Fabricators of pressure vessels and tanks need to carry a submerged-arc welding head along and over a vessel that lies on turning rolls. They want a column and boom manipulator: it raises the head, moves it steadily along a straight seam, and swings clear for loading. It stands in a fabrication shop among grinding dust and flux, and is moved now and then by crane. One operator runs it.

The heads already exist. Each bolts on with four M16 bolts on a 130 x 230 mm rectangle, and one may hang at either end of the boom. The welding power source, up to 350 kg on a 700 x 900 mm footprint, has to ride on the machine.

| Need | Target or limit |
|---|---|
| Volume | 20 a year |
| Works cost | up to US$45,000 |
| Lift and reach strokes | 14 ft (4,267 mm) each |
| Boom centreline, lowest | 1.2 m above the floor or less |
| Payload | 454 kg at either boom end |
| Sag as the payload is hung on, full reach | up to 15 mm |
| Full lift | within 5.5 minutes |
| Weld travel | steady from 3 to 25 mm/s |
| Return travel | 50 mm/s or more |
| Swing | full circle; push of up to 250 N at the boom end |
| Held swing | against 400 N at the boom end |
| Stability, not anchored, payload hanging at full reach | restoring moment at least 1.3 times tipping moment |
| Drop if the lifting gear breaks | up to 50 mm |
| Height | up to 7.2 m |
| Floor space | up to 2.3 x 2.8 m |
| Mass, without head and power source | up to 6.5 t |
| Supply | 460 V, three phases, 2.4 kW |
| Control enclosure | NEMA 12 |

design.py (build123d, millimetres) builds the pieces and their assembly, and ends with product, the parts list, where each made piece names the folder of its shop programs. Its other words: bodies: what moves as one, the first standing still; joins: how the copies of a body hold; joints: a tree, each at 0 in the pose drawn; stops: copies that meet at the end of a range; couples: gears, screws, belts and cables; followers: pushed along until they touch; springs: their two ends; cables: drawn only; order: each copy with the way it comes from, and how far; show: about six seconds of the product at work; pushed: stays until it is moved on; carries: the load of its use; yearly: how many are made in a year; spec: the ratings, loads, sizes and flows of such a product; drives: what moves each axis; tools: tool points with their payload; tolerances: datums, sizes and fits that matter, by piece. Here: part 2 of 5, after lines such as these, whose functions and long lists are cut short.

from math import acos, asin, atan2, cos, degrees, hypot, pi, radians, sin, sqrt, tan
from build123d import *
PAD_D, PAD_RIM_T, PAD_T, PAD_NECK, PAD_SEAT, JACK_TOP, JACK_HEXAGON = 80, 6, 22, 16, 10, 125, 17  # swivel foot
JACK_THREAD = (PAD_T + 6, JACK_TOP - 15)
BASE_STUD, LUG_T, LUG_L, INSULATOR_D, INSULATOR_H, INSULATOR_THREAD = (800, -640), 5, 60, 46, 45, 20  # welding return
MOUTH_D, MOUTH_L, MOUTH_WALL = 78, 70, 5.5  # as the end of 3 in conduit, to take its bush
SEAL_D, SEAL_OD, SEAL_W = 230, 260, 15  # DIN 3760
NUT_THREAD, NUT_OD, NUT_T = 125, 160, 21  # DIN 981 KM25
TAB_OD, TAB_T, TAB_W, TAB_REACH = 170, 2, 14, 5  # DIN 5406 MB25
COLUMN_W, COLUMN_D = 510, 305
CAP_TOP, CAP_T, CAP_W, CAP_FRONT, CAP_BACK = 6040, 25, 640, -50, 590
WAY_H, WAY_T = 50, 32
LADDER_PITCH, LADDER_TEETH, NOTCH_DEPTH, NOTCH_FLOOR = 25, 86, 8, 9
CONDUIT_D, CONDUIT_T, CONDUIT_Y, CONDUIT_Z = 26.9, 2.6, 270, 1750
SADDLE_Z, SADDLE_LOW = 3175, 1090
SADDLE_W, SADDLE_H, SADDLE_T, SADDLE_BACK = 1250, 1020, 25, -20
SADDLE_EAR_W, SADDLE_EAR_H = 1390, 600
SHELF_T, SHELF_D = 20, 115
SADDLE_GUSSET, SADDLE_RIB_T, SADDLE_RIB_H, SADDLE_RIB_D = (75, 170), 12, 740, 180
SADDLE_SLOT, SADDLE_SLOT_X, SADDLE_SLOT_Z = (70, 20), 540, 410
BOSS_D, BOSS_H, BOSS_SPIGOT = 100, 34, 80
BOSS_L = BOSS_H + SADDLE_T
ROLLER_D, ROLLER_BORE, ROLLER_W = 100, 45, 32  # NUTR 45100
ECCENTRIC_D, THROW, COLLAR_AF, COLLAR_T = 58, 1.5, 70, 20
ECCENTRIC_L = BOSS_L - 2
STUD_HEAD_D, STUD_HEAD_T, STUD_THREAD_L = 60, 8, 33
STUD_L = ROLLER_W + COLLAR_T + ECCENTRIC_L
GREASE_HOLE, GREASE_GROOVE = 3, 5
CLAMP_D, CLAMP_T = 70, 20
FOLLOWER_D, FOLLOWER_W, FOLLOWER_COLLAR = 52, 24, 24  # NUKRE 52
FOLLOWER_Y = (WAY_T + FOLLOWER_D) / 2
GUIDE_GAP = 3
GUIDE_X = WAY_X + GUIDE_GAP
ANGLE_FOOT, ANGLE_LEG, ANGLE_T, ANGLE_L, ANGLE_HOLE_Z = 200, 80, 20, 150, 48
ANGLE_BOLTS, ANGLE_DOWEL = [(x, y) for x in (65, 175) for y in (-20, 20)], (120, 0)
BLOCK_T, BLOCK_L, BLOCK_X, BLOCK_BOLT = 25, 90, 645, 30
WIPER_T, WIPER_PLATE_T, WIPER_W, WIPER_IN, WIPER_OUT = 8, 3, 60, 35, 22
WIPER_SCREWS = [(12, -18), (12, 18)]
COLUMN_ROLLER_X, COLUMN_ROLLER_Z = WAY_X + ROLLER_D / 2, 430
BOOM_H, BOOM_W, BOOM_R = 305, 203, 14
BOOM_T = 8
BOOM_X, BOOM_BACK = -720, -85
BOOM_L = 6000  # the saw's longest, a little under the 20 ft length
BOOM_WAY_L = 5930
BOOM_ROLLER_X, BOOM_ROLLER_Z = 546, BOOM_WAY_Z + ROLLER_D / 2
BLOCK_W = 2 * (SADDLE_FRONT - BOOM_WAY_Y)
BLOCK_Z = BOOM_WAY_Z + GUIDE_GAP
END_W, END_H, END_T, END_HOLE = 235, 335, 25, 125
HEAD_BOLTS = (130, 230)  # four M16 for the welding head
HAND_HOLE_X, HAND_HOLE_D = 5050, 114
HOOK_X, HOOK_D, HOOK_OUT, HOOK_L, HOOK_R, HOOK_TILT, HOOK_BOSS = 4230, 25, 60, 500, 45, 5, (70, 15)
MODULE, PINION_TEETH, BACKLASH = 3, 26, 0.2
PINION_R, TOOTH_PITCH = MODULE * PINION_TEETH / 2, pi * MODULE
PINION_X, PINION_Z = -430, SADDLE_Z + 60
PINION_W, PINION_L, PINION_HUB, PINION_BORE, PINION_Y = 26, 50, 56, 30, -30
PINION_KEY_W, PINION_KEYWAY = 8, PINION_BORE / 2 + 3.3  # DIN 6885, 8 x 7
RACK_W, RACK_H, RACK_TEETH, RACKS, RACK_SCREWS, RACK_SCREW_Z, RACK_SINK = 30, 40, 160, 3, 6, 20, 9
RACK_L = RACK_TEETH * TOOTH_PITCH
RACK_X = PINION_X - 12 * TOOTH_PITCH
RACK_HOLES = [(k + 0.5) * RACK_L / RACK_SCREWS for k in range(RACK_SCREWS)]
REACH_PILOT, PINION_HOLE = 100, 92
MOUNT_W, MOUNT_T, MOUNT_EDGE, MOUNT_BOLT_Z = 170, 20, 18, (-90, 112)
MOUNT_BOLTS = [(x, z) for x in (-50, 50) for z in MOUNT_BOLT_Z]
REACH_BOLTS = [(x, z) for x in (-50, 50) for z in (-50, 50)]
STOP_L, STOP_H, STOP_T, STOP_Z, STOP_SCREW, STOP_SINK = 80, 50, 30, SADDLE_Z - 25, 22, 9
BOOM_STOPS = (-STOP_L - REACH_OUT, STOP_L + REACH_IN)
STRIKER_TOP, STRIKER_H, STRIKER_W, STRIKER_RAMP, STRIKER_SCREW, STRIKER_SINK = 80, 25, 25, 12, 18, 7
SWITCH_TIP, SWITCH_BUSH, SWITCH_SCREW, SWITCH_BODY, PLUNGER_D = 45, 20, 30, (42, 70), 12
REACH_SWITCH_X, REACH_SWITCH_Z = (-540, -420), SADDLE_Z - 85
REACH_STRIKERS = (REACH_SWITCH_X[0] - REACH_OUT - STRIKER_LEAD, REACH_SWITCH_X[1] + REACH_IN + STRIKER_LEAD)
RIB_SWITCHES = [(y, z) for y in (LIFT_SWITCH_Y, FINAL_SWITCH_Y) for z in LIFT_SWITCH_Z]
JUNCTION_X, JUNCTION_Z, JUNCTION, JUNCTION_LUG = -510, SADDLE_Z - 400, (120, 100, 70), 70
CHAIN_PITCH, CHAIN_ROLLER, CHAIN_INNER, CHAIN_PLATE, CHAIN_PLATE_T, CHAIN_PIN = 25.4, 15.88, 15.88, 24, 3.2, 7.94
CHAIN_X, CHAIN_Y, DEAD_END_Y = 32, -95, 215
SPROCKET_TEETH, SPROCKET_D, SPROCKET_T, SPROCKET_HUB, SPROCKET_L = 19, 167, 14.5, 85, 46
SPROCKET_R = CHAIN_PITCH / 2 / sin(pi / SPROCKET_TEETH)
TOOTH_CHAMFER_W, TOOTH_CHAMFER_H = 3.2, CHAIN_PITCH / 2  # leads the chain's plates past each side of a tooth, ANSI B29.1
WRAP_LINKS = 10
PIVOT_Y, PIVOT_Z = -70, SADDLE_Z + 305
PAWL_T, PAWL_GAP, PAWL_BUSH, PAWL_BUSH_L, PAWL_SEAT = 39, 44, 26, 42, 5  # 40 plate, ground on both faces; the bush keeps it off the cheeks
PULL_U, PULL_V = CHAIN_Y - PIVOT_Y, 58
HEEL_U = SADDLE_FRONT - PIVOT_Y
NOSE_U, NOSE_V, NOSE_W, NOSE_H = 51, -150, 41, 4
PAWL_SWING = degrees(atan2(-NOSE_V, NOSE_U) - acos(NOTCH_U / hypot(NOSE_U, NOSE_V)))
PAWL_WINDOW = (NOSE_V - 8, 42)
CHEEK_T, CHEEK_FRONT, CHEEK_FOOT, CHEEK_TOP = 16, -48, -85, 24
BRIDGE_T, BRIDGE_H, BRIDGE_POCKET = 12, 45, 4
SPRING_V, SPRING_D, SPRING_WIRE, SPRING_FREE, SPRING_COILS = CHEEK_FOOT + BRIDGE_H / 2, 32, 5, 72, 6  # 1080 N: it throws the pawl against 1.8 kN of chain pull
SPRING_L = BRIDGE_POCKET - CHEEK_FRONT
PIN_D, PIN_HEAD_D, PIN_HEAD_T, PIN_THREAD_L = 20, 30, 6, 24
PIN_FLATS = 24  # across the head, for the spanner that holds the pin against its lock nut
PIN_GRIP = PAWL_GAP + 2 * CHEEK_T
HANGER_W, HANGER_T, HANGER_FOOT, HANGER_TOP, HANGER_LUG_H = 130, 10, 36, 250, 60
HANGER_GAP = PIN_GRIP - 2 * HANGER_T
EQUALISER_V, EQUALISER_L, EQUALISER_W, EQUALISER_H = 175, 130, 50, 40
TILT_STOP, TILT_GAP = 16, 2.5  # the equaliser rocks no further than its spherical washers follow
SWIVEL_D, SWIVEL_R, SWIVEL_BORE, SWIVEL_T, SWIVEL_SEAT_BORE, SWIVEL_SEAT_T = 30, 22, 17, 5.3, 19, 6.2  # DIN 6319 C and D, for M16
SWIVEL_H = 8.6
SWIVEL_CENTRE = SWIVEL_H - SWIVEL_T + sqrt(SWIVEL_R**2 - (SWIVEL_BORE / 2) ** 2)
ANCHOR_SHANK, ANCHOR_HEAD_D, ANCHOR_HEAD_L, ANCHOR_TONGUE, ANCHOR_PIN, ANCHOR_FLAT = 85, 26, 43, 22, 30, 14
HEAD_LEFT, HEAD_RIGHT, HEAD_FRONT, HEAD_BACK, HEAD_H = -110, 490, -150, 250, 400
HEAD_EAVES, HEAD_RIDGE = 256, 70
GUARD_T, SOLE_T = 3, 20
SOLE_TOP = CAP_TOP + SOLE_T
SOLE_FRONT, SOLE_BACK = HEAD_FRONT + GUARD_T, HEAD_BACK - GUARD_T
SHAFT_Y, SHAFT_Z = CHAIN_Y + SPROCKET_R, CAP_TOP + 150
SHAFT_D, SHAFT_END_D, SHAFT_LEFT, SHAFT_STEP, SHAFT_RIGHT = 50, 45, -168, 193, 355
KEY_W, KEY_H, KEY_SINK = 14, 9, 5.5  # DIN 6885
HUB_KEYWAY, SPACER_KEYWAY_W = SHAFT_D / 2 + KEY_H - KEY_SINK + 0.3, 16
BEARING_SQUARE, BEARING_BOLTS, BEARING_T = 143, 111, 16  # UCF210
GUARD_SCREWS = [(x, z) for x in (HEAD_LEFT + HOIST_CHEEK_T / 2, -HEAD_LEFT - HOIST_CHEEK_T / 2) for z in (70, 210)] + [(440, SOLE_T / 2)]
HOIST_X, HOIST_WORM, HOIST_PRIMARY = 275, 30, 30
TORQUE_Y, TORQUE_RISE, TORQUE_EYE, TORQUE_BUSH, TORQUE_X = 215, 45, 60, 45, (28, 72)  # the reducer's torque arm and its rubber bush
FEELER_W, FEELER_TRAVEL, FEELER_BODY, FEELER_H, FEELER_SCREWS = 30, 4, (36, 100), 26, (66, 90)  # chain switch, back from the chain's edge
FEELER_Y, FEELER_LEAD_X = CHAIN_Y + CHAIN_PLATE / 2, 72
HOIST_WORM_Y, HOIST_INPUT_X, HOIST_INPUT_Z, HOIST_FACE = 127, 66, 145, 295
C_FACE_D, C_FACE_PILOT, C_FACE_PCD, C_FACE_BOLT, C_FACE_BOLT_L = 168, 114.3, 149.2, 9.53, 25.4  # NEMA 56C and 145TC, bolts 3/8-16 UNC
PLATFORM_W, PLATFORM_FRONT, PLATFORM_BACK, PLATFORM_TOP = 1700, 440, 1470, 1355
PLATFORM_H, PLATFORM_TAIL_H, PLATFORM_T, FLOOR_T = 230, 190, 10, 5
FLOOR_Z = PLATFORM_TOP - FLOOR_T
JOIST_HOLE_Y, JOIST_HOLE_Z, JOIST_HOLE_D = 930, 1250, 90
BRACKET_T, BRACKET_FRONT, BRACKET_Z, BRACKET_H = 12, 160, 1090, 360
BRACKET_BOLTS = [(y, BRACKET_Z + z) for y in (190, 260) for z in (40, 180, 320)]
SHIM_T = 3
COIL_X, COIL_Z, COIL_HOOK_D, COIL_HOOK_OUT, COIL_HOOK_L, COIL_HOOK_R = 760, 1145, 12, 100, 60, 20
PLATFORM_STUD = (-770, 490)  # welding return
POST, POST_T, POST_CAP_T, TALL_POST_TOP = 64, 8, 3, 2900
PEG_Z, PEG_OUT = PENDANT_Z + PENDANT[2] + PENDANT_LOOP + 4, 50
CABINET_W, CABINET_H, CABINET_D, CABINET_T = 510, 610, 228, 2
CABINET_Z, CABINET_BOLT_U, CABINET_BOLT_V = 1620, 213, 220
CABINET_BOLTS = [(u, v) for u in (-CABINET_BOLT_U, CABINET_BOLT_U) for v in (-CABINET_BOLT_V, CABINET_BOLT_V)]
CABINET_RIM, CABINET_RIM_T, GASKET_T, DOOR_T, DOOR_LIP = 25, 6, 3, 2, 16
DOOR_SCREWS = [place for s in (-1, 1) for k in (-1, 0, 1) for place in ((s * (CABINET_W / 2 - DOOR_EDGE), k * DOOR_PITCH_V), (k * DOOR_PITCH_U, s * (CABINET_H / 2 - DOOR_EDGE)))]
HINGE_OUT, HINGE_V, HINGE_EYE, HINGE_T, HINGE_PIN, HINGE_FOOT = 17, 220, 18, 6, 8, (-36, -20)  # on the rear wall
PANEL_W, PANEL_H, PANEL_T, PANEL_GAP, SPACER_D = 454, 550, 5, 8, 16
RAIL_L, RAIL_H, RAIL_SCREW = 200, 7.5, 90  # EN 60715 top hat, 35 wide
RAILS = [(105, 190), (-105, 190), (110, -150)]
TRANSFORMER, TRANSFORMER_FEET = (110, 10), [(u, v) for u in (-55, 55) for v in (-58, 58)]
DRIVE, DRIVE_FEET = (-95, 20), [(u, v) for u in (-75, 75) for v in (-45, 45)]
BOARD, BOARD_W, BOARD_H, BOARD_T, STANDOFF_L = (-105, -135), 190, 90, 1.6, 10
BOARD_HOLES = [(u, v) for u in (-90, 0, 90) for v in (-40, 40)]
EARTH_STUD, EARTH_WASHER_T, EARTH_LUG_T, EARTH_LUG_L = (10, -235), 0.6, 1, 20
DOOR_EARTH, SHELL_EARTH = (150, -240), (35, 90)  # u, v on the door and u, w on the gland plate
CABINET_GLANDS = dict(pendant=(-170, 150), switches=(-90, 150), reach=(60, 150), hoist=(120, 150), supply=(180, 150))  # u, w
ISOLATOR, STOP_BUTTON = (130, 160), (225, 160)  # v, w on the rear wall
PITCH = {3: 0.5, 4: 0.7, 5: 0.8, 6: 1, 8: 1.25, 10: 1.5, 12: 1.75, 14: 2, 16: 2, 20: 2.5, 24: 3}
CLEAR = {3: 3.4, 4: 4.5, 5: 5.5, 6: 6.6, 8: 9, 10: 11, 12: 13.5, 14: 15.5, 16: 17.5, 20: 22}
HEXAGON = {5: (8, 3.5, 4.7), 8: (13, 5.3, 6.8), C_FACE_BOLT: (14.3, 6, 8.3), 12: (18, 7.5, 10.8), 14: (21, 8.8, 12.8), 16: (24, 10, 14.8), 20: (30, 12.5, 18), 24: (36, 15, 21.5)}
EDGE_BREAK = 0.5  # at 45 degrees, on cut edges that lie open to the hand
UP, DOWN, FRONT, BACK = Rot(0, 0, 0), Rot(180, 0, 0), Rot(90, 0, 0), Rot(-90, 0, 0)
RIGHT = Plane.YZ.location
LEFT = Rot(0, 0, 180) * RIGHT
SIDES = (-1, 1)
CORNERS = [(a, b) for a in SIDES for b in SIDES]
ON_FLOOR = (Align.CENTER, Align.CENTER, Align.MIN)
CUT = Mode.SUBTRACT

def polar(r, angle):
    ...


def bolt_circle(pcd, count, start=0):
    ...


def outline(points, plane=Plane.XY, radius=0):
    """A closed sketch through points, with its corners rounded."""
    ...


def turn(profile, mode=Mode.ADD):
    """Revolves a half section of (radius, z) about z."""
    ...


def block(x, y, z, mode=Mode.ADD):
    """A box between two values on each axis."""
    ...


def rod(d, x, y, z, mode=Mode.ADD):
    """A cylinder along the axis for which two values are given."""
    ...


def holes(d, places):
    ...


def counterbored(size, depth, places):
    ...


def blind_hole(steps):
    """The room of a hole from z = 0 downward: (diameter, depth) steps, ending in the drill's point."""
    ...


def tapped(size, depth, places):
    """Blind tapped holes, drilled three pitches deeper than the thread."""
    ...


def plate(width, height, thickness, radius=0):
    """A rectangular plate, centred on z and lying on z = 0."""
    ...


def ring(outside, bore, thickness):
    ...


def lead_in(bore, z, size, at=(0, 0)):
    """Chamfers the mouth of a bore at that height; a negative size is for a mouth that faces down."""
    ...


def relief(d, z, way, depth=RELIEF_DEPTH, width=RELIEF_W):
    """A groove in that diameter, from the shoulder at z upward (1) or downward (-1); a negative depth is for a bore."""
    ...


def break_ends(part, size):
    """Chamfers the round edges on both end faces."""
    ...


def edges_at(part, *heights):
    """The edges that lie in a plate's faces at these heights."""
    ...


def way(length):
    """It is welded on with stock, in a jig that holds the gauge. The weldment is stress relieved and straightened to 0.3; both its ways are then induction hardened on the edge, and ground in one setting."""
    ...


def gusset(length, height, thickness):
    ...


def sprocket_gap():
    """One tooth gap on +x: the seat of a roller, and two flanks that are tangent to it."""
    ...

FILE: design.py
def make_sprocket():
    gap, tip = sprocket_gap(), SPROCKET_D / 2
    with BuildPart() as part:
        turn([(0, 0), (tip - TOOTH_CHAMFER_H, 0), (tip, TOOTH_CHAMFER_W), (tip, SPROCKET_T - TOOTH_CHAMFER_W), (tip - TOOTH_CHAMFER_H, SPROCKET_T), (0, SPROCKET_T)])
        with BuildSketch():
            with PolarLocations(0, SPROCKET_TEETH):
                add(gap)
        extrude(amount=SPROCKET_T, mode=CUT)
        turn([(0, 0), (SPROCKET_HUB / 2, 0), (SPROCKET_HUB / 2, SPROCKET_L - 1), (SPROCKET_HUB / 2 - 1, SPROCKET_L), (0, SPROCKET_L)])
        turn([(0, 0), (SHAFT_D / 2 + 1, 0), (SHAFT_D / 2, 1), (SHAFT_D / 2, SPROCKET_L - 1), (SHAFT_D / 2 + 1, SPROCKET_L), (0, SPROCKET_L)], CUT)
        block((0, HUB_KEYWAY), (-KEY_W / 2, KEY_W / 2), (0, SPROCKET_L), CUT)
        rod(10, (0, SPROCKET_HUB / 2), 0, (SPROCKET_T + SPROCKET_L) / 2, CUT)
    return part.part


def make_sprocket_spacer():
    """Its bore passes over the key."""
    with BuildPart() as part:
        ring(SPROCKET_HUB - 15, SHAFT_D + 0.2, 2 * CHAIN_X - SPROCKET_T)
        block((0, HUB_KEYWAY), (-SPACER_KEYWAY_W / 2, SPACER_KEYWAY_W / 2), (0, 2 * CHAIN_X - SPROCKET_T), CUT)
    return part.part


GUARD_LINE = [(HEAD_LEFT, HEAD_EAVES), (HEAD_RIDGE, HEAD_H), (HEAD_RIGHT, HEAD_H), (HEAD_RIGHT, 0)]


def bent_strip(line, thickness, radius, width):
    """Sheet that lies to the right of line, bent with that inside radius at each corner, and extruded along z."""
    with BuildSketch() as section:
        with BuildLine() as edge:
            FilletPolyline(*line, radius=radius + thickness)
            offset(edge.line, thickness, side=Side.RIGHT)
        make_face()
    extrude(section.sketch, amount=width, dir=(0, 0, 1))


def make_guard_roof():
    with BuildPart() as part:
        bent_strip(GUARD_LINE, GUARD_T, GUARD_T, SOLE_BACK - SOLE_FRONT)
        chamfer(part.edges().filter_by(Axis.Z).filter_by_position(Axis.Y, -1, HEAD_EAVES + 1), EDGE_BREAK)
    return part.part


def guard_wall(*slots):
    """Each slot rises from the lower edge: (x, height of its round end's centre, width)."""
    with BuildPart() as part:
        extrude(outline([(HEAD_LEFT, 0), *GUARD_LINE], radius=2 * GUARD_T), amount=GUARD_T, dir=(0, 0, 1))
        for x, height, width in slots:
            with BuildSketch():
                with Locations((x, 0)):
                    SlotCenterToCenter(2 * height, width, rotation=90)
            extrude(amount=GUARD_T, mode=CUT)
        chamfer(edges_at(part, 0, GUARD_T), EDGE_BREAK)
        holes(CLEAR[8], GUARD_SCREWS)
    return part.part


def make_guard_front():
    return guard_wall()


def make_guard_back():
    """Slotted to drop over the reducer's neck and the chain switches' lead"""
    return guard_wall((HOIST_X + HOIST_INPUT_X, SHAFT_Z + HOIST_INPUT_Z - CAP_TOP, 96), (FEELER_LEAD_X, SOLE_T + FEELER_H, 20))


# ---------------------------------------------------------------- saddle

COLUMN_BOSSES = [(a * COLUMN_ROLLER_X, b * COLUMN_ROLLER_Z) for a, b in CORNERS]
BOOM_BOSSES = [(a * BOOM_ROLLER_X, b * BOOM_ROLLER_Z) for a, b in CORNERS]
BLOCK_DOWELS = [(a * BLOCK_X, b * (BLOCK_Z + BLOCK_T / 2)) for a, b in CORNERS]
BLOCK_BOLTS = [(x + s * BLOCK_BOLT, z) for x, z in BLOCK_DOWELS for s in SIDES]
SADDLE_STOP_SCREWS = [(s * STOP_SCREW, STOP_Z - SADDLE_Z) for s in SIDES]


def make_saddle_plate():
    """z = 0 is the back."""
    w, h, ear_w, ear_h = SADDLE_W / 2, SADDLE_H / 2, SADDLE_EAR_W / 2, SADDLE_EAR_H / 2
    side = [(w, -h), (w, -ear_h - 50), (ear_w, -ear_h), (ear_w, ear_h), (w, ear_h + 50), (w, h)]
    low, high = (PIVOT_Z + v - SADDLE_Z for v in PAWL_WINDOW)
    with BuildPart() as part:
        extrude(outline(side + [(-x, -z) for x, z in side]), amount=SADDLE_T, dir=(0, 0, 1))
        with BuildSketch():  # slots for slings
            with Locations(*[(a * SADDLE_SLOT_X, b * SADDLE_SLOT_Z) for a, b in CORNERS]):
                SlotOverall(*SADDLE_SLOT)
        extrude(amount=SADDLE_T, mode=CUT)
        chamfer(edges_at(part, 0, SADDLE_T), EDGE_BREAK)
        block((-PAWL_GAP / 2, PAWL_GAP / 2), (low, high), (0, SADDLE_T), CUT)
        holes(BOSS_SPIGOT + 0.5, COLUMN_BOSSES + BOOM_BOSSES)
        holes(CLEAR[12], BLOCK_BOLTS)
        holes(10, BLOCK_DOWELS)
        holes(8, SADDLE_STOP_SCREWS)
        with Locations((PINION_X, PINION_Z - SADDLE_Z)):
            Hole(PINION_HOLE / 2)
            holes(12, MOUNT_BOLTS)
        holes(SWITCH_BUSH + 2, [(x, REACH_SWITCH_Z - SADDLE_Z) for x in REACH_SWITCH_X])
        holes(6, [(x + s * SWITCH_SCREW, REACH_SWITCH_Z - SADDLE_Z) for x in REACH_SWITCH_X for s in SIDES])
        holes(6, [(JUNCTION_X + s * JUNCTION_LUG, JUNCTION_Z - SADDLE_Z) for s in SIDES])
    return part.part


def make_reducer_plate():
    """z = 0 takes the reducer. It bolts to the saddle from behind, so that the drive comes off with the boom in place; the play of its bolts sets the backlash."""
    low, high = MOUNT_BOLT_Z
    with BuildPart() as part:
        with BuildSketch():
            with Locations((0, (low + high) / 2)):
                RectangleRounded(MOUNT_W, high - low + 2 * MOUNT_EDGE, MOUNT_EDGE)
        extrude(amount=MOUNT_T)
        Hole(REACH_PILOT / 2)
        lead_in(REACH_PILOT, 0, -1)
        counterbored(10, 11, [(x, z, MOUNT_T) for x, z in REACH_BOLTS])
        holes(CLEAR[12], MOUNT_BOLTS)
    return part.part


def make_roller_boss():
    """z = 0 is flush with the back of the saddle plate."""
    bore, spigot, boss = ECCENTRIC_D / 2, BOSS_SPIGOT / 2, BOSS_D / 2
    with BuildPart() as part:
        turn([(bore + 1, 0), (spigot - 1, 0), (spigot, 1), (spigot, SADDLE_T), (boss, SADDLE_T), (boss, BOSS_L - 2), (boss - 2, BOSS_L), (bore + 1, BOSS_L), (bore, BOSS_L - 1), (bore, 1)])
    return part.part


def make_saddle_shelf():
    """x runs outward from the guide's inner face, y back from the middle of the way."""
    front = SADDLE_BACK - WAY_T / 2
    with BuildPart() as part:
        block((0, SADDLE_W / 2 - GUIDE_X), (front, front + SHELF_D), (0, SHELF_T))
        chamfer([edge for edge in edges_at(part, 0, SHELF_T) if edge.center().Y > front + 1], EDGE_BREAK)
        holes(16, ANGLE_BOLTS)
        holes(10, [ANGLE_DOWEL])
    return part.part


def make_saddle_gusset():
    return gusset(*SADDLE_GUSSET, SADDLE_RIB_T)


def make_saddle_rib():
    h = SADDLE_RIB_H / 2
    with BuildPart() as part:
        extrude(outline([(0, -h), (SADDLE_RIB_D - 25, -h), (SADDLE_RIB_D, 25 - h), (SADDLE_RIB_D, h - 25), (SADDLE_RIB_D - 25, h), (0, h)]), amount=SADDLE_RIB_T, dir=(0, 0, 1))
        chamfer([edge for edge in edges_at(part, 0, SADDLE_RIB_T) if edge.center().X > 1], EDGE_BREAK)
    return part.part


def make_switch_rib():
    with BuildPart() as part:
        add(make_saddle_rib())
        with Locations(*[(y - SADDLE_BACK, z - SADDLE_Z) for y, z in RIB_SWITCHES]):
            Hole(SWITCH_BUSH / 2 + 1)
            holes(6, [(0, s * SWITCH_SCREW) for s in SIDES])
    return part.part


def make_eccentric():
    """z = 0 bears on the front of the boss. A spanner on the collar swings the bore, and the roller with it, against the way."""
    body = ECCENTRIC_D / 2 - 0.02
    with BuildPart() as part:
        with BuildSketch():
            RegularPolygon(COLLAR_AF / 2, 6, major_radius=False)
        extrude(amount=COLLAR_T)
        turn([(0, 0), (body, 0), (body, 1 - ECCENTRIC_L), (body - 1, -ECCENTRIC_L), (0, -ECCENTRIC_L)])
        holes(ROLLER_BORE, [(THROW, 0)])
        lead_in(ROLLER_BORE, COLLAR_T, 1, (THROW, 0))
    return part.part


def make_roller_stud():
    """z = 0 bears on the roller's inner ring, which is greased through the head."""
    shank, head, middle = ROLLER_BORE / 2 - 0.015, STUD_HEAD_D / 2, -ROLLER_W / 2
    grease_bore = blind_hole([(10, 10), (10 - PITCH[10], STUD_HEAD_T - middle + 4)])
    with BuildPart() as part:
        turn([(0, -STUD_L), (shank - 1, -STUD_L), (shank, 1 - STUD_L), (shank, 0), (head, 0), (head, STUD_HEAD_T - 2), (head - 2, STUD_HEAD_T), (0, STUD_HEAD_T)])
        tapped(20, STUD_THREAD_L, [Pos(0, 0, -STUD_L) * DOWN])
        with Locations((0, 0, STUD_HEAD_T)):
            add(grease_bore, mode=CUT)
        relief(2 * shank, middle - GREASE_GROOVE / 2, 1, width=GREASE_GROOVE)
        rod(GREASE_HOLE, (0, head), 0, middle, CUT)
    return part.part


def make_roller_spacer():
    """Stands a column roller off the saddle's back."""
    with BuildPart() as part:
        ring(CLAMP_D, ROLLER_BORE + 0.5, COLLAR_T)
    return part.part


def make_clamp_washer():
    with BuildPart() as part:
        ring(CLAMP_D, CLEAR[20], CLAMP_T)
    return part.part


def make_column_guide():
    """A length of heavy angle. x runs outward from the way's edge, z along the way."""
    with BuildPart() as part:
        section = [(0, 0), (ANGLE_FOOT, 0), (ANGLE_FOOT, ANGLE_T), (ANGLE_T, ANGLE_T), (ANGLE_T, ANGLE_LEG), (0, ANGLE_LEG)]
        extrude(outline(section, Plane.XZ), amount=ANGLE_L / 2, both=True)
        holes(FOLLOWER_COLLAR, [Pos(0, s * FOLLOWER_Y, ANGLE_HOLE_Z) * RIGHT for s in SIDES])
        holes(CLEAR[16], ANGLE_BOLTS)
        holes(10, [ANGLE_DOWEL])
        tapped(6, 12, [(x, y, ANGLE_LEG) for x, y in WIPER_SCREWS])
    return part.part


def make_boom_guide():
    """x runs outward from the way's edge, z along the way; +y stands on the saddle plate. A wiper fits on either end."""
    dowel = blind_hole([(10, 11.5), (9.8, 12)])
    with BuildPart() as part:
        block((0, BLOCK_T), (-BLOCK_W / 2, BLOCK_W / 2), (-BLOCK_L / 2, BLOCK_L / 2))
        holes(FOLLOWER_COLLAR, [Pos(0, s * FOLLOWER_Y, 0) * RIGHT for s in SIDES])
        tapped(12, 24, [Pos(BLOCK_T / 2, BLOCK_W / 2, s * BLOCK_BOLT) * BACK for s in SIDES])
        with Locations(Pos(BLOCK_T / 2, BLOCK_W / 2, 0) * BACK):
            add(dowel, mode=CUT)
        tapped(6, 12, [Pos(x, y, s * BLOCK_L / 2) * end for x, y in WIPER_SCREWS for s, end in zip(SIDES, (DOWN, UP))])
    return part.part


def wiper(thickness, gap):
    with BuildPart() as part:
        block((-WIPER_IN, WIPER_OUT), (-WIPER_W / 2, WIPER_W / 2), (0, thickness))
        fillet(part.edges().filter_by(Axis.Z), 4)
        block((-WIPER_IN, gap - GUIDE_GAP), (-WAY_T / 2 - gap, WAY_T / 2 + gap), (0, thickness), CUT)
        holes(CLEAR[6], WIPER_SCREWS)
    return part.part


def make_wiper():
    """The felt is cut 1 under the way, which presses it aside."""
    return wiper(WIPER_T, -1)


def make_wiper_plate():
    return wiper(WIPER_PLATE_T, 2)


def make_stop_block():
    with BuildPart() as part:
        plate(STOP_L, STOP_H, STOP_T)
        counterbored(8, STOP_SINK, [(s * STOP_SCREW, 0, STOP_T) for s in SIDES])
    return part.part


def make_striker():
    """Its ramps rise at 30 degrees; y = 0 is the face that it stands on."""
    top, foot = STRIKER_TOP / 2, STRIKER_TOP / 2 + STRIKER_RAMP / tan(radians(30))
    with BuildPart() as part:
        extrude(outline([(-foot, 0), (foot, 0), (foot, STRIKER_H - STRIKER_RAMP), (top, STRIKER_H), (-top, STRIKER_H), (-foot, STRIKER_H - STRIKER_RAMP)]), amount=STRIKER_W, dir=(0, 0, 1))
        counterbored(6, STRIKER_SINK, [Pos(s * STRIKER_SCREW, STRIKER_H, STRIKER_W / 2) * BACK for s in SIDES])
    return part.part


def pinion_gap():
    """One involute tooth gap, half a pitch from +x."""
    angle = radians(20)
    base, root, out = PINION_R * cos(angle), PINION_R - 1.25 * MODULE, PINION_R + 1.1 * MODULE
    involute = lambda r: sqrt((r / base) ** 2 - 1) - acos(base / r)
    half = lambda r: degrees((TOOTH_PITCH / 2 + BACKLASH) / (2 * PINION_R) + involute(r) - involute(PINION_R))
    radii = [base + (out - base) * (k / 6) ** 1.5 for k in range(7)]
    middle = 180 / PINION_TEETH
    with BuildSketch() as gap:
        with BuildLine():
            for s in SIDES:
                Spline(*[polar(r, middle + s * half(r)) for r in radii])
            Polyline(polar(base, middle - half(base)), polar(root, middle - half(base) * 0.7), polar(root, middle + half(base) * 0.7), polar(base, middle + half(base)))
            Line(polar(out, middle - half(out)), polar(out, middle + half(out)))
        make_face()
    return gap.sketch


def make_pinion():
    """z = 0 is the hub's end, against the shoulder of the reducer's shaft."""
    gap = pinion_gap()
    with BuildPart() as part:
        with BuildSketch(Plane.XY.offset(PINION_L - PINION_W)):
            Circle(PINION_R + MODULE)
            with PolarLocations(0, PINION_TEETH):
                add(gap, mode=CUT)
        extrude(amount=PINION_W)
        Cylinder(PINION_HUB / 2, PINION_L, align=ON_FLOOR)
        turn([(0, 0), (PINION_BORE / 2 + 0.5, 0), (PINION_BORE / 2, 0.5), (PINION_BORE / 2, PINION_L), (0, PINION_L)], CUT)
        block((0, PINION_KEYWAY), (-PINION_KEY_W / 2, PINION_KEY_W / 2), (0, PINION_L), CUT)
        rod(6, (0, PINION_HUB / 2), 0, (PINION_L - PINION_W) / 2, CUT)
    return part.part


# ---------------------------------------------------------------- safety catch and chain hanger

def make_pawl():
    """The chains pull in front of the pivot and hold the heel on the saddle; slack, they let the spring throw the nose.
    Thrown, its sole lies flat on a ledge of the ladder, and the load drives it home."""
    throat, sole = NOSE_U - NOTCH_DEPTH, (NOSE_U - NOSE_W, NOSE_V + NOSE_W * tan(radians(PAWL_SWING)))
    profile = [(NOSE_U, NOSE_V), (NOSE_U, NOSE_V + NOSE_H), (throat, NOSE_V + NOSE_H + NOTCH_DEPTH + 1), (throat, -110), (HEEL_U, -8), (HEEL_U, 74), (-10, 81), (PULL_U - 22, 81), (PULL_U - 22, 38),
               (-25, 5), (-25, -18), (-PAWL_SEAT, -42), (-PAWL_SEAT, -84), sole]
    with BuildPart() as part:
        extrude(outline(profile), amount=PAWL_T, dir=(0, 0, 1))
        fillet(part.edges().filter_by(Axis.Z).filter_by_position(Axis.X, -100, throat + 1), 10)
        Hole(PAWL_BUSH / 2)
        holes(PIN_D, [(PULL_U, PULL_V)])
        rod(SPRING_D + 1, (-2 * PAWL_SEAT, 0), SPRING_V, PAWL_T / 2, CUT)
    return part.part


def make_pawl_bush():
    with BuildPart() as part:
        ring(PAWL_BUSH + 0.05, PIN_D + 0.05, PAWL_BUSH_L)
        break_ends(part, 0.5)
    return part.part


def make_catch_cheek():
    with BuildPart() as part:
        extrude(outline([(HEEL_U, CHEEK_FOOT), (HEEL_U, CHEEK_TOP), (-12, CHEEK_TOP), (-28, 8), (CHEEK_FRONT, CHEEK_FOOT + BRIDGE_H), (CHEEK_FRONT, CHEEK_FOOT)]), amount=CHEEK_T, dir=(0, 0, 1))
        Hole(PIN_D / 2)
        tapped(8, 31, [Pos(CHEEK_FRONT, SPRING_V, CHEEK_T / 2) * LEFT])
    return part.part


def make_spring_bridge():
    """Its bolts are long enough to draw the spring up from its free length."""
    with BuildPart() as part:
        plate(PIN_GRIP + 8, BRIDGE_H, BRIDGE_T)
        holes(CLEAR[8], [(s * (PAWL_GAP + CHEEK_T) / 2, 0) for s in SIDES])
        rod(SPRING_D + 1, 0, 0, (0, BRIDGE_POCKET), CUT)
    return part.part


def make_pawl_spring():
    with BuildPart() as part:
        ring(SPRING_D, SPRING_D - 2 * SPRING_WIRE, SPRING_L)
    return part.part


def make_catch_pin():
    """z = 0 is under the head; the end is threaded M16."""
    shank, head, shoulder, end = PIN_D / 2 - 0.025, PIN_HEAD_D / 2, 0.5 - PIN_GRIP, -PIN_GRIP - PIN_THREAD_L
    with BuildPart() as part:
        turn([(0, end), (6.5, end), (8, end + 1.5), (8, shoulder + 4), (shank - 1, shoulder + 4), (shank, shoulder + 5), (shank, 0), (head, 0), (head, PIN_HEAD_T - 1), (head - 1, PIN_HEAD_T), (0, PIN_HEAD_T)])
        for s in SIDES:
            block((s * PIN_FLATS / 2, s * head), (-head, head), (0, PIN_HEAD_T), CUT)
    return part.part


def make_hanger_plate():
    w = HANGER_W / 2
    side = [(PIN_GRIP / 2 + 10, HANGER_FOOT), (w, HANGER_FOOT + 60), (w, HANGER_TOP - 45), (w - 35, HANGER_TOP)]
    with BuildPart() as part:
        extrude(outline(side + [(-x, v) for x, v in side[::-1]], radius=12), amount=HANGER_T, dir=(0, 0, 1))
        block((-PAWL_GAP / 2, PAWL_GAP / 2), (HANGER_FOOT, PULL_V + 28), (0, HANGER_T), CUT)
        holes(PIN_D, [(0, EQUALISER_V)])
    return part.part


def make_hanger_lug():
    with BuildPart() as part:
        block((-HANGER_GAP / 2, HANGER_GAP / 2), (HANGER_FOOT, HANGER_FOOT + HANGER_LUG_H), (0, CHEEK_T))
        holes(PIN_D, [(0, PULL_V)])
    return part.part


def make_equaliser():
    """Each anchor passes freely through its hole and hangs on a spherical washer, so that its chain stays straight when the bar rocks."""
    with BuildPart() as part:
        Box(EQUALISER_L, EQUALISER_W, EQUALISER_H)
        holes(PIN_D, [FRONT])
        holes(CLEAR[20], [(s * CHAIN_X, 0) for s in SIDES])
    return part.part


def make_tilt_stop():
    with BuildPart() as part:
        plate(TILT_STOP, TILT_STOP, HANGER_GAP)
    return part.part


def make_chain_anchor():
    """z = 0 is the shoulder; the M16 shank points down, and the tongue fits between the chain's outer plates."""
    head = ANCHOR_HEAD_D / 2
    with BuildPart() as part:
        turn([(0, -ANCHOR_SHANK), (6.5, -ANCHOR_SHANK), (8, 1.5 - ANCHOR_SHANK), (8, 0), (head, 0), (head, ANCHOR_HEAD_L - 2), (head - 2, ANCHOR_HEAD_L), (0, ANCHOR_HEAD_L)])
        for s in SIDES:
            block((s * ANCHOR_TONGUE / 2, s * head), (-head, head), (ANCHOR_FLAT, ANCHOR_HEAD_L), CUT)
        holes(8, [Pos(0, 0, ANCHOR_PIN) * RIGHT])
    return part.part


# ---------------------------------------------------------------- boom

RACK_Z = PINION_Z + PINION_R
RACK_SCREW_PLACES = [(RACK_X + k * RACK_L + x, RACK_Z + RACK_SCREW_Z) for k in range(RACKS) for x in RACK_HOLES]
BOOM_STOP_SCREWS = [(x + s * STOP_SCREW, STOP_Z) for x in BOOM_STOPS for s in SIDES]
BOOM_STRIKER_SCREWS = [(x + s * STRIKER_SCREW, REACH_SWITCH_Z) for x in REACH_STRIKERS for s in SIDES]


def box_tube(width, height, wall, radius, length, plane=Plane.XY):
    with BuildSketch(plane) as section:
        RectangleRounded(width, height, radius)
        RectangleRounded(width - 2 * wall, height - 2 * wall, radius - wall, mode=CUT)
    extrude(section.sketch, amount=length)


def make_boom_tube():
    with BuildPart() as part:
        box_tube(BOOM_W, BOOM_H, BOOM_T, BOOM_R, BOOM_L, Plane.YZ)
        rod(HAND_HOLE_D, HAND_HOLE_X - BOOM_X, (-BOOM_W, 0), 0, CUT)
        for size, places in ((8, RACK_SCREW_PLACES + BOOM_STOP_SCREWS), (6, BOOM_STRIKER_SCREWS)):
            with Locations(*[Pos(x - BOOM_X, BOOM_W / 2, z - SADDLE_Z) * BACK for x, z in places]):
                Cylinder(size / 2, 4 * BOOM_T, mode=CUT)
    return part.part


def make_boom_way():
    return way(BOOM_WAY_L)


def make_end_plate():
    with BuildPart() as part:
        plate(END_W, END_H, END_T, 6)
        Hole(END_HOLE / 2)
        chamfer(edges_at(part, 0, END_T), EDGE_BREAK)
        holes(16, [(a * HEAD_BOLTS[0] / 2, b * HEAD_BOLTS[1] / 2) for a, b in CORNERS])
    return part.part


def make_rack():
    """Along x, with the pitch line on z = 0 and the teeth up. It ends in the middle of a gap, so that lengths butt."""
    half = lambda z: (TOOTH_PITCH / 2 + BACKLASH) / 2 + z * tan(radians(20))
    root, tip = -1.25 * MODULE, MODULE
    tooth = [(half(root), root), (half(tip), tip), (TOOTH_PITCH - half(tip), tip), (TOOTH_PITCH - half(root), root)]
    teeth = [(k * TOOTH_PITCH + x, z) for k in range(RACK_TEETH) for x, z in tooth]
    with BuildPart() as part:
        extrude(outline([(0, tip - RACK_H), (0, root), *teeth, (RACK_L, root), (RACK_L, tip - RACK_H)], Plane.XZ), amount=RACK_W, dir=(0, -1, 0))
        counterbored(8, RACK_SINK, [Pos(x, -RACK_W, -RACK_SCREW_Z) * FRONT for x in RACK_HOLES])
    return part.part


def make_hook_boss():
    with BuildPart() as part:
        ring(HOOK_BOSS[0], HOOK_D + 0.3, HOOK_BOSS[1])
    return part.part


def hook(d, out, length, radius):
    """Round bar that stands out along z, and is bent toward x."""
    with BuildPart() as part:
        with BuildLine(Plane.XZ):
            FilletPolyline((0, 0), (0, out), (length, out), radius=radius)
        with BuildSketch():
            Circle(d / 2)
        sweep()
    return part.part


def make_hose_hook():
    """The head's hoses are hung over it."""
    return hook(HOOK_D, HOOK_OUT, HOOK_L, HOOK_R)


# ---------------------------------------------------------------- platform and cabinet

def make_platform_floor():
    with BuildPart() as part:
        block((-PLATFORM_W / 2, PLATFORM_W / 2), (PLATFORM_FRONT, PLATFORM_BACK), (0, FLOOR_T))
        chamfer(edges_at(part, FLOOR_T), EDGE_BREAK)
        holes(CLEAR[12], [PLATFORM_STUD])
    return part.part


def platform_beam(depth):
    with BuildPart() as part:
        block((-PLATFORM_W / 2, PLATFORM_W / 2), (FLOOR_T - depth, 0), (0, PLATFORM_T))
        chamfer([edge for edge in edges_at(part, 0, PLATFORM_T) if edge.center().Y < -1], EDGE_BREAK)
    return part.part


def make_front_beam():
    return platform_beam(PLATFORM_H)


def make_rear_beam():
    return platform_beam(PLATFORM_TAIL_H)

def make_joist():
    front, back = PLATFORM_FRONT + PLATFORM_T, PLATFORM_BACK - PLATFORM_T
    with BuildPart() as part:
        extrude(outline([(front, FLOOR_T - PLATFORM_H), (back, FLOOR_T - PLATFORM_TAIL_H), (back, 0), (front, 0)]), amount=PLATFORM_T, dir=(0, 0, 1))
        holes(JOIST_HOLE_D, [(JOIST_HOLE_Y, JOIST_HOLE_Z - FLOOR_Z)])
        chamfer([edge for edge in edges_at(part, 0, PLATFORM_T) if edge.center().Y < -1 and front + 1 < edge.center().X < back - 1], EDGE_BREAK)
    return part.part


def make_platform_bracket():
    knee, low = COLUMN_D + 25, PLATFORM_TOP - PLATFORM_H - BRACKET_Z
    with BuildPart() as part:
        extrude(outline([(BRACKET_FRONT, 0), (knee, 0), (PLATFORM_FRONT, low), (PLATFORM_FRONT, FLOOR_Z - BRACKET_Z), (knee, BRACKET_H), (BRACKET_FRONT, BRACKET_H)]), amount=BRACKET_T, dir=(0, 0, 1))
        chamfer([edge for edge in edges_at(part, 0, BRACKET_T) if edge.center().X < PLATFORM_FRONT - 1], EDGE_BREAK)
        holes(CLEAR[12], [(y, z - BRACKET_Z) for y, z in BRACKET_BOLTS])
    return part.part


def make_platform_shim():
    """Fills the gap that lets the platform slide over the column; its thickness is picked to suit."""
    with BuildPart() as part:
        block((BRACKET_FRONT, COLUMN_D), (0, BRACKET_H), (0, SHIM_T))
        holes(CLEAR[14], [(y, z - BRACKET_Z) for y, z in BRACKET_BOLTS])
    return part.part


def make_cable_hook():
    """The pendant's cable is coiled on it."""
    return hook(COIL_HOOK_D, COIL_HOOK_OUT, COIL_HOOK_L, COIL_HOOK_R)


def post(top):
    with BuildPart() as part:
        box_tube(POST, POST, POST_T, 2 * POST_T, top - PLATFORM_TOP)
        for s in SIDES:
            rod(8, (0, POST), 0, CABINET_Z + s * CABINET_BOLT_V - PLATFORM_TOP, CUT)
    return part.part


def make_short_post():
    return post(CABINET_Z + CABINET_H / 2)


def make_tall_post():
    with BuildPart() as part:
        add(post(TALL_POST_TOP))
        rod(8, (-POST, 0), 0, PEG_Z - PLATFORM_TOP, CUT)
    return part.part


def make_post_cap():
    with BuildPart() as part:
        plate(POST - POST_T, POST - POST_T, POST_CAP_T, 1.5 * POST_T)
    return part.part


CABINET_LINE = [(s * CABINET_W / 2, w) for s, w in ((1, CABINET_D), (1, 0), (-1, 0), (-1, CABINET_D))]
DOOR_LINE = [(s * (CABINET_W / 2 + 2 * DOOR_T + 1), DOOR_T - w) for s, w in ((-1, DOOR_LIP), (-1, 0), (1, 0), (1, DOOR_LIP))]


def make_cabinet_shell():
    """x is u, y is w and z is -v. Back and both side walls, bent from one sheet."""
    with BuildPart() as part:
        bent_strip(CABINET_LINE, CABINET_T, CABINET_T, CABINET_H)
        holes(CLEAR[8], [Pos(u, 0, CABINET_H / 2 - v) * FRONT for u, v in CABINET_BOLTS])
        for v, out in (ISOLATOR, STOP_BUTTON):
            rod(22.5, (0, CABINET_W), out, CABINET_H / 2 - v, CUT)  # IEC 60947-5-1 mounting hole
    return part.part


def make_cabinet_top():
    w = CABINET_W / 2 - CABINET_T
    with BuildPart() as part:
        block((-w, w), (CABINET_T, CABINET_D), (0, CABINET_T))
        fillet(part.edges().filter_by(Axis.Z).group_by(Axis.Y)[0], CABINET_T)
    return part.part


def make_gland_plate():
    with BuildPart() as part:
        add(make_cabinet_top())
        holes(20.5, CABINET_GLANDS.values())
        holes(CLEAR[5], [SHELL_EARTH])
    return part.part


def cabinet_frame(thickness, hole):
    with BuildPart() as part:
        with BuildSketch():
            Rectangle(CABINET_W, CABINET_H)
            RectangleRounded(CABINET_W - 2 * CABINET_RIM, CABINET_H - 2 * CABINET_RIM, 4, mode=CUT)
        extrude(amount=thickness)
        holes(hole, DOOR_SCREWS)
    return part.part


def make_cabinet_rim():
    return cabinet_frame(CABINET_RIM_T, 6)


def make_door_gasket():
    return cabinet_frame(GASKET_T, 7)


def make_door():
    """x is u, y is w and z is -v; y = 0 is the inside. Its two long edges are folded."""
    with BuildPart() as part:
        bent_strip(DOOR_LINE, DOOR_T, DOOR_T, CABINET_H)
        chamfer(edges_at(part, 0, CABINET_H) + part.edges().filter_by(Axis.Z).group_by(Axis.Y)[0], EDGE_BREAK)
        for size, places in ((6, DOOR_SCREWS), (5, [DOOR_EARTH])):
            holes(CLEAR[size], [Pos(u, 0, CABINET_H / 2 - v) * FRONT for u, v in places])
    return part.part


def make_hinge_lug():
    """x is u and y is w, from the hinge pin. It is welded to the cabinet's wall, behind the door's lip."""
    eye, (back, front) = HINGE_EYE / 2, HINGE_FOOT
    with BuildPart() as part:
        with BuildSketch():
            Circle(eye)
            add(outline([(-HINGE_OUT, front), (-HINGE_OUT, back), (eye, -eye), (eye, 0), (-eye / 2, 0)]))
        extrude(amount=HINGE_T)
        Hole(HINGE_PIN / 2)
    return part.part


def make_door_lug():
    """It is welded to the door's lip, and turns on top of the hinge lug."""
    with BuildPart() as part:
        Cylinder(HINGE_EYE / 2, HINGE_T, align=ON_FLOOR)
        block((DOOR_LINE[-1][0] - CABINET_W / 2 - HINGE_OUT, 0), (-HINGE_T, HINGE_T), (0, HINGE_T))
        Hole(HINGE_PIN / 2 + 0.25)
    return part.part


def around(centre, places):
    return [(centre[0] + u, centre[1] + v) for u, v in places]


RAIL_SCREWS = [(u + s * RAIL_SCREW, v) for u, v in RAILS for s in SIDES]
GEAR_SCREWS = around(TRANSFORMER, TRANSFORMER_FEET) + around(DRIVE, DRIVE_FEET)


def make_panel():
    with BuildPart() as part:
        plate(PANEL_W, PANEL_H, PANEL_T, 6)
        holes(CLEAR[8], CABINET_BOLTS)
        holes(5, RAIL_SCREWS + GEAR_SCREWS + [EARTH_STUD])
        holes(3, around(BOARD, BOARD_HOLES))
    return part.part


def make_panel_spacer():
    with BuildPart() as part:
        ring(SPACER_D, CLEAR[8], PANEL_GAP)
    return part.part


def make_relay_board():
    with BuildPart() as part:
        plate(BOARD_W, BOARD_H, BOARD_T)
        holes(3.2, BOARD_HOLES)
    return part.part


# ---------------------------------------------------------------- bought: fasteners

def hexagon(across_flats, low, high):
    """A hexagon with its corners chamfered, as on bolts and nuts."""
    flat, corner = across_flats / 2, across_flats / sqrt(3)
    ease = (corner - flat) * 0.8
    with BuildPart() as part:
        with BuildSketch(Plane.XY.offset(low)):
            RegularPolygon(flat, 6, major_radius=False)
        extrude(amount=high - low)
        turn([(0, low), (flat + 0.05, low), (corner + 0.05, low + ease), (corner + 0.05, high - ease), (flat + 0.05, high), (0, high)], Mode.INTERSECT)
    return part.part


def socket(across_flats, top, depth):
    with BuildSketch(Plane.XY.offset(top)) as recess:
        RegularPolygon(across_flats / 2, 6, major_radius=False)
    extrude(recess.sketch, amount=-depth, mode=CUT)


def shank(size, length):
    turn([(0, -length), (size / 2 - 0.5, -length), (size / 2, 0.5 - length), (size / 2, 0), (0, 0)])


def hex_bolt(size, length):
    with BuildPart() as part:
        add(hexagon(HEXAGON[size][0], 0, HEXAGON[size][1]))
        shank(size, length)
    return part.part


def cap_screw(size, length):
    head = {6: 10, 8: 13, 10: 16, 16: 24, 20: 30}[size] / 2
    with BuildPart() as part:
        turn([(0, 0), (head, 0), (head, 0.9 * size), (head - 0.1 * size, size), (0, size)])
        shank(size, length)
        socket(0.8 * size, size, 0.55 * size)
    return part.part


def pan_screw(size, length):
    head, height = {3: (2.8, 2.4), 5: (4.75, 3.7), 6: (6, 4.6)}[size]
    with BuildPart() as part:
        turn([(0, 0), (head, 0), (head, 0.45 * height), (0.6 * head, height), (0, height)])
        shank(size, length)
        for x, y in ((head, 0.2 * size), (0.2 * size, head)):
            block((-x / 2, x / 2), (-y / 2, y / 2), (0.4 * height, height), CUT)
    return part.part


def set_screw(size, length):
    with BuildPart() as part:
        shank(size, length)
        socket(size / 2, 0, 0.39 * length)
    return part.part


def nut(size, height=None):
    with BuildPart() as part:
        add(hexagon(HEXAGON[size][0], 0, height or HEXAGON[size][2]))
        Hole(size / 2)
    return part.part


def make_pin_nut():
    height = HEXAGON[16][2]
    with BuildPart() as part:
        add(hexagon(HEXAGON[16][0], 0, height))
        turn([(0, height - 1), (11.3, height - 1), (11.3, height), (9.6, height + 4.8), (0, height + 4.8)])
        Hole(8)
    return part.part


def dowel(d, length):
    with BuildPart() as part:
        Cylinder(d / 2, length, align=ON_FLOOR)
        break_ends(part, d / 10)
    return part.part


def key(length):
    with BuildPart() as part:
        with BuildSketch():
            SlotOverall(length, KEY_W)
        extrude(amount=KEY_H)
    return part.part


def make_board_spacer():
    with BuildPart() as part:
        add(hexagon(5.5, 0, STANDOFF_L))
        shank(3, 6)
        rod(3, 0, 0, (3, STANDOFF_L), CUT)
    return part.part


def make_grease_nipple():
    with BuildPart() as part:
        add(hexagon(11, 0, 4))
        turn([(0, -7), (5, -7), (5, 0), (2.2, 4), (2.2, 8), (3.3, 10), (3.3, 11), (2, 13), (0, 13)])
        Hole(1)
    return part.part


def make_gland():
    with BuildPart() as part:
        add(hexagon(25, 0, 5))
        turn([(0, -14), (10, -14), (10, 7), (12.5, 7), (12.5, 22), (9, 28), (0, 28)])
        Hole(7.2)
    return part.part


def insulating_bush(bore, wall, hole):
    """z = 0 lies on the end of a tube, whose edge it covers."""
    inside, outside, lip = bore / 2, bore / 2 + wall, hole / 2
    with BuildPart() as part:
        turn([(lip, 12), (inside, 12), (inside, 0), (outside, 0), (outside, -2), (outside - 2, -4), (lip + 2, -4), (lip, -2)])
    return part.part


def make_conduit_bush():
    return insulating_bush(CONDUIT_D - 2 * CONDUIT_T, CONDUIT_T, 16)


def make_kingpin_bush():
    return insulating_bush(MOUTH_D, MOUTH_WALL, MOUTH_D - 8)


def make_jack_pad():
    """The foot of the levelling screw; its captive ball joint is not drawn."""
    with BuildPart() as part:
        turn([(0, 0), (PAD_D / 2, 0), (PAD_D / 2, PAD_RIM_T), (PAD_NECK, PAD_T), (PAD_NECK / 2, PAD_T), (PAD_NECK / 2, PAD_SEAT), (0, PAD_SEAT)])
    return part.part


def make_levelling_screw():
    """z = 0 is the floor. Its hexagon passes through the thread of the block."""
    with BuildPart() as part:
        add(hexagon(JACK_HEXAGON, JACK_THREAD[1] - 2, JACK_TOP))
        rod(24, 0, 0, JACK_THREAD)
        rod(PAD_NECK, 0, 0, (PAD_SEAT, JACK_THREAD[0]))
    return part.part


def make_swivel_seat():
    """z = 0 lies on the equaliser. Its cone of 120 degrees touches the washer's sphere."""
    slope, bore, outside = tan(radians(30)), SWIVEL_SEAT_BORE / 2, SWIVEL_D / 2
    apex = SWIVEL_CENTRE - SWIVEL_R / cos(radians(30))
    with BuildPart() as part:
        turn([(bore, 0), (outside, 0), (outside, SWIVEL_SEAT_T), ((SWIVEL_SEAT_T - apex) / slope, SWIVEL_SEAT_T), (bore, apex + bore * slope)])
    return part.part


def make_swivel_washer():
    """It lies in its seat, whose z = 0 it shares."""
    with BuildPart() as part:
        ring(SWIVEL_D, SWIVEL_BORE, SWIVEL_H)
        with Locations((0, 0, SWIVEL_CENTRE)):
            Sphere(SWIVEL_R, mode=Mode.INTERSECT)
    return part.part


def make_insulator():
    """A stud below and a tapped insert above, with no metal between them."""
    with BuildPart() as part:
        add(hexagon(INSULATOR_D - 6, 0, INSULATOR_H))
        rod(INSULATOR_D + 4, 0, 0, (INSULATOR_H / 2 - 4, INSULATOR_H / 2 + 4))
        shank(12, INSULATOR_THREAD)
        rod(12, 0, 0, (INSULATOR_H - INSULATOR_THREAD, INSULATOR_H), CUT)
    return part.part


def make_earth_washer():
    with BuildPart() as part:
        ring(10, 5.3, EARTH_WASHER_T)
    return part.part


def make_earth_lug():
    with BuildPart() as part:
        Cylinder(5, EARTH_LUG_T, align=ON_FLOOR)
        block((0, 12), (-2.5, 2.5), (0, EARTH_LUG_T))
        rod(6, (10, EARTH_LUG_L), 0, 3)
        Hole(5.3 / 2)
    return part.part


def make_return_lug():
    with BuildPart() as part:
        Cylinder(12.5, LUG_T, align=ON_FLOOR)
        block((0, 25), (-12.5, 12.5), (0, LUG_T))
        rod(19, (22, LUG_L), 0, 10)
        Hole(6.5)
    return part.part


# ---------------------------------------------------------------- bought: bearings, rollers and chain

def raceway(bearing, z):
    return bearing["outside"] / 2 - 5 - (z - bearing["width"] + bearing["cup"]) * tan(radians(17))


def cone(bearing):
    """Inner ring with its rollers; z = 0 is its large face."""
    bore, width, low = bearing["bore"] / 2, bearing["width"], bearing["width"] - bearing["cup"] + 1
    with BuildPart() as part:
        turn([(bore + 1, 0), (bore + 18, 0), (bore + 18, low - 5), (raceway(bearing, low) - 0.02, low), (raceway(bearing, width - 3) - 0.02, width - 3), (bore + 9, width - 7), (bore + 9, width), (bore + 1, width), (bore, width - 1), (bore, 1)])
    return part.part


def cup(bearing):
    outside, width, low = bearing["outside"] / 2, bearing["width"], bearing["width"] - bearing["cup"]
    with BuildPart() as part:
        turn([(raceway(bearing, low), low), (outside, low), (outside, width - 1), (outside - 1, width), (raceway(bearing, width), width)])
    return part.part


def make_hub_seal():
    lip, outside = SEAL_D / 2, SEAL_OD / 2
    with BuildPart() as part:
        turn([(lip + 3, 0), (outside, 0), (outside, SEAL_W), (outside - 3, SEAL_W), (outside - 3, 3), (lip + 6, 3), (lip + 5, 11), (lip + 1, 11), (lip, 9)])
    return part.part


def make_tab_washer():
    """Its outer tabs are drawn as a flat rim."""
    with BuildPart() as part:
        ring(TAB_OD, NUT_THREAD + 0.1, TAB_T)
        block((NUT_THREAD / 2 - TAB_REACH, NUT_THREAD / 2 + 5), (-TAB_W / 2, TAB_W / 2), (0, TAB_T))
    return part.part


def make_kingpin_nut():
    with BuildPart() as part:
        turn([(NUT_THREAD / 2, 0), (NUT_OD / 2 - 6, 0), (NUT_OD / 2, 4), (NUT_OD / 2, NUT_T), (NUT_THREAD / 2, NUT_T)])
        with PolarLocations(NUT_OD / 2, 4):
            Box(10, 12, NUT_T, align=ON_FLOOR, mode=CUT)
    return part.part


def make_roller_core():
    """Inner ring, needle rollers and side washers."""
    bore, washer = ROLLER_BORE / 2, 35
    with BuildPart() as part:
        turn([(bore + 0.6, 0), (washer, 0), (washer, 4), (washer - 4, 4), (washer - 4, ROLLER_W - 4), (washer, ROLLER_W - 4), (washer, ROLLER_W), (bore + 0.6, ROLLER_W), (bore, ROLLER_W - 0.6), (bore, 0.6)])
    return part.part


def make_roller_tyre():
    outside, race = ROLLER_D / 2, 31.03
    with BuildPart() as part:
        turn([(race + 4.5, 1), (outside - 1, 1), (outside, 2), (outside, ROLLER_W - 2), (outside - 1, ROLLER_W - 1), (race + 4.5, ROLLER_W - 1), (race + 4.5, ROLLER_W - 4.1), (race, ROLLER_W - 4.1), (race, 4.1), (race + 4.5, 4.1)])
    return part.part


def make_follower_stud():
    """z = 0 bears on the bracket; eccentric collar and M20 x 1.5 thread point down."""
    collar = FOLLOWER_COLLAR / 2 - 0.02
    with BuildPart() as part:
        turn([(0, -41), (9, -41), (10, -40), (10, -18), (collar, -18), (collar, 0), (18, 0), (18, 3), (14, 3), (14, FOLLOWER_W - 2), (18, FOLLOWER_W - 2), (18, FOLLOWER_W + 1), (0, FOLLOWER_W + 1)])
        socket(10, FOLLOWER_W + 1, 6)
    return part.part


def make_follower_tyre():
    outside, top = FOLLOWER_D / 2, FOLLOWER_W + 0.5
    with BuildPart() as part:
        turn([(18.4, 0.5), (outside - 0.6, 0.5), (outside, 1.1), (outside, top - 0.6), (outside - 0.6, top), (18.4, top), (18.4, top - 2.6), (14.03, top - 2.6), (14.03, 3.1), (18.4, 3.1)])
    return part.part


def make_bearing_housing():
    with BuildPart() as part:
        plate(BEARING_SQUARE, BEARING_SQUARE, BEARING_T, 16)
        turn([(0, 0), (58, 0), (54, 40), (0, 40)])
        turn([(0, 0), (33, 0), (33, 14), (38.03, 14), (38.03, 30), (33, 30), (33, 40), (0, 40)], CUT)
        holes(16, [(a * BEARING_BOLTS / 2, b * BEARING_BOLTS / 2) for a, b in CORNERS])
    return part.part


def make_bearing_insert():
    with BuildPart() as part:
        turn([(SHAFT_D / 2, 3), (32, 3), (32, 14.05), (38, 14.05), (38, 29.95), (32, 29.95), (32, 54.6), (SHAFT_D / 2, 54.6)])
        rod(8, (0, 35), 0, 47.5, CUT)
    return part.part


def chain_links(pins):
    """Outer and inner links in turn, on pins that lie along x at these places in y and z."""
    inner = CHAIN_INNER / 2 + CHAIN_PLATE_T
    with BuildPart() as part:
        for k, ends in enumerate(zip(pins, pins[1:])):
            face = inner + 0.2 if k % 2 == 0 else CHAIN_INNER / 2
            for start in (face, -face - CHAIN_PLATE_T):
                with BuildSketch(Plane.YZ.offset(start)):
                    SlotCenterPoint((Vector(ends[0]) + Vector(ends[1])) / 2, ends[1], CHAIN_PLATE - 3 * (k % 2 == 0))
                extrude(amount=CHAIN_PLATE_T)
        for k, (y, z) in enumerate(pins):
            rod(CHAIN_PIN, (-inner - 5, inner + 5), y, z)
            if k:
                rod(CHAIN_ROLLER, (-inner, inner), y, z)
    return part.part


def make_chain_end():
    """The connecting link and the next three links; z = 0 is the pin in the anchor."""
    return chain_links([(0, k * CHAIN_PITCH) for k in range(5)])


def make_chain_wrap():
    """The links that lie on a sprocket, and one more on each side."""
    seated = [polar(SPROCKET_R, 90 + (k - WRAP_LINKS / 2) * 360 / SPROCKET_TEETH) for k in range(WRAP_LINKS + 1)]
    y, z = seated[0]
    return chain_links([(y, z - CHAIN_PITCH), *seated, (-y, z - CHAIN_PITCH)])


# ---------------------------------------------------------------- bought: motors and reducers, teeth not drawn

def c_flange(place, thickness):
    """The reducer's side of a NEMA C face."""
    with Locations(place):
        Cylinder(C_FACE_D / 2, thickness, align=ON_FLOOR)
        Cylinder(C_FACE_PILOT / 2 + 0.03, 4.5, align=ON_FLOOR, mode=CUT)
        with Locations(*bolt_circle(C_FACE_PCD, 4, 45)):
            Cylinder(CLEAR[10] / 2, thickness, align=ON_FLOOR, mode=CUT)


def make_hoist_reducer():
    """The origin is the middle of the hollow output. The first worm lies along y, the second stands upright."""
    x, y, z = HOIST_INPUT_X, HOIST_WORM_Y, HOIST_INPUT_Z
    arm, eye = (TORQUE_X[0] + 2, TORQUE_X[1] - 2), SOLE_TOP + TORQUE_RISE - SHAFT_Z
    with BuildPart() as part:
        block((-70, 70), (-120, 165), (-120, 118))
        fillet(part.edges().filter_by(Axis.X), 28)
        block(arm, (y, TORQUE_Y), (eye - TORQUE_EYE / 2 + 5, eye + TORQUE_EYE / 2 - 5))
        rod(TORQUE_EYE, arm, TORQUE_Y, eye)
        rod(TORQUE_BUSH, arm, TORQUE_Y, eye, CUT)
        rod(160, (-80, 80), 0, 0)
        block((-62, 92), (y - 62, y + 62), (z - 32, z + 32))
        rod(70, 0, y, (z, z + 40))
        rod(80, x, (y, HOIST_FACE - 14), z)
        c_flange(Pos(x, HOIST_FACE, z) * FRONT, 14)
        for d, *span in ((70.1, (-80, 80), 0, 0), (210, (-22.1, 22.1), 0, 0), (30.1, 0, y, (-100.1, z + 30.1)), (56, 0, y, (-60, 60)), (107, 0, y, (z - 15, z + 15)),
                         (20.1, x, (y - 50.1, y), z), (35, x, (y - 30, y + 30), z), (40.1, x, (y + 29.9, HOIST_FACE), z), (62.1, x, (HOIST_FACE - 86.1, HOIST_FACE - 69.9), z)):
            rod(d, *span, CUT)
    return part.part
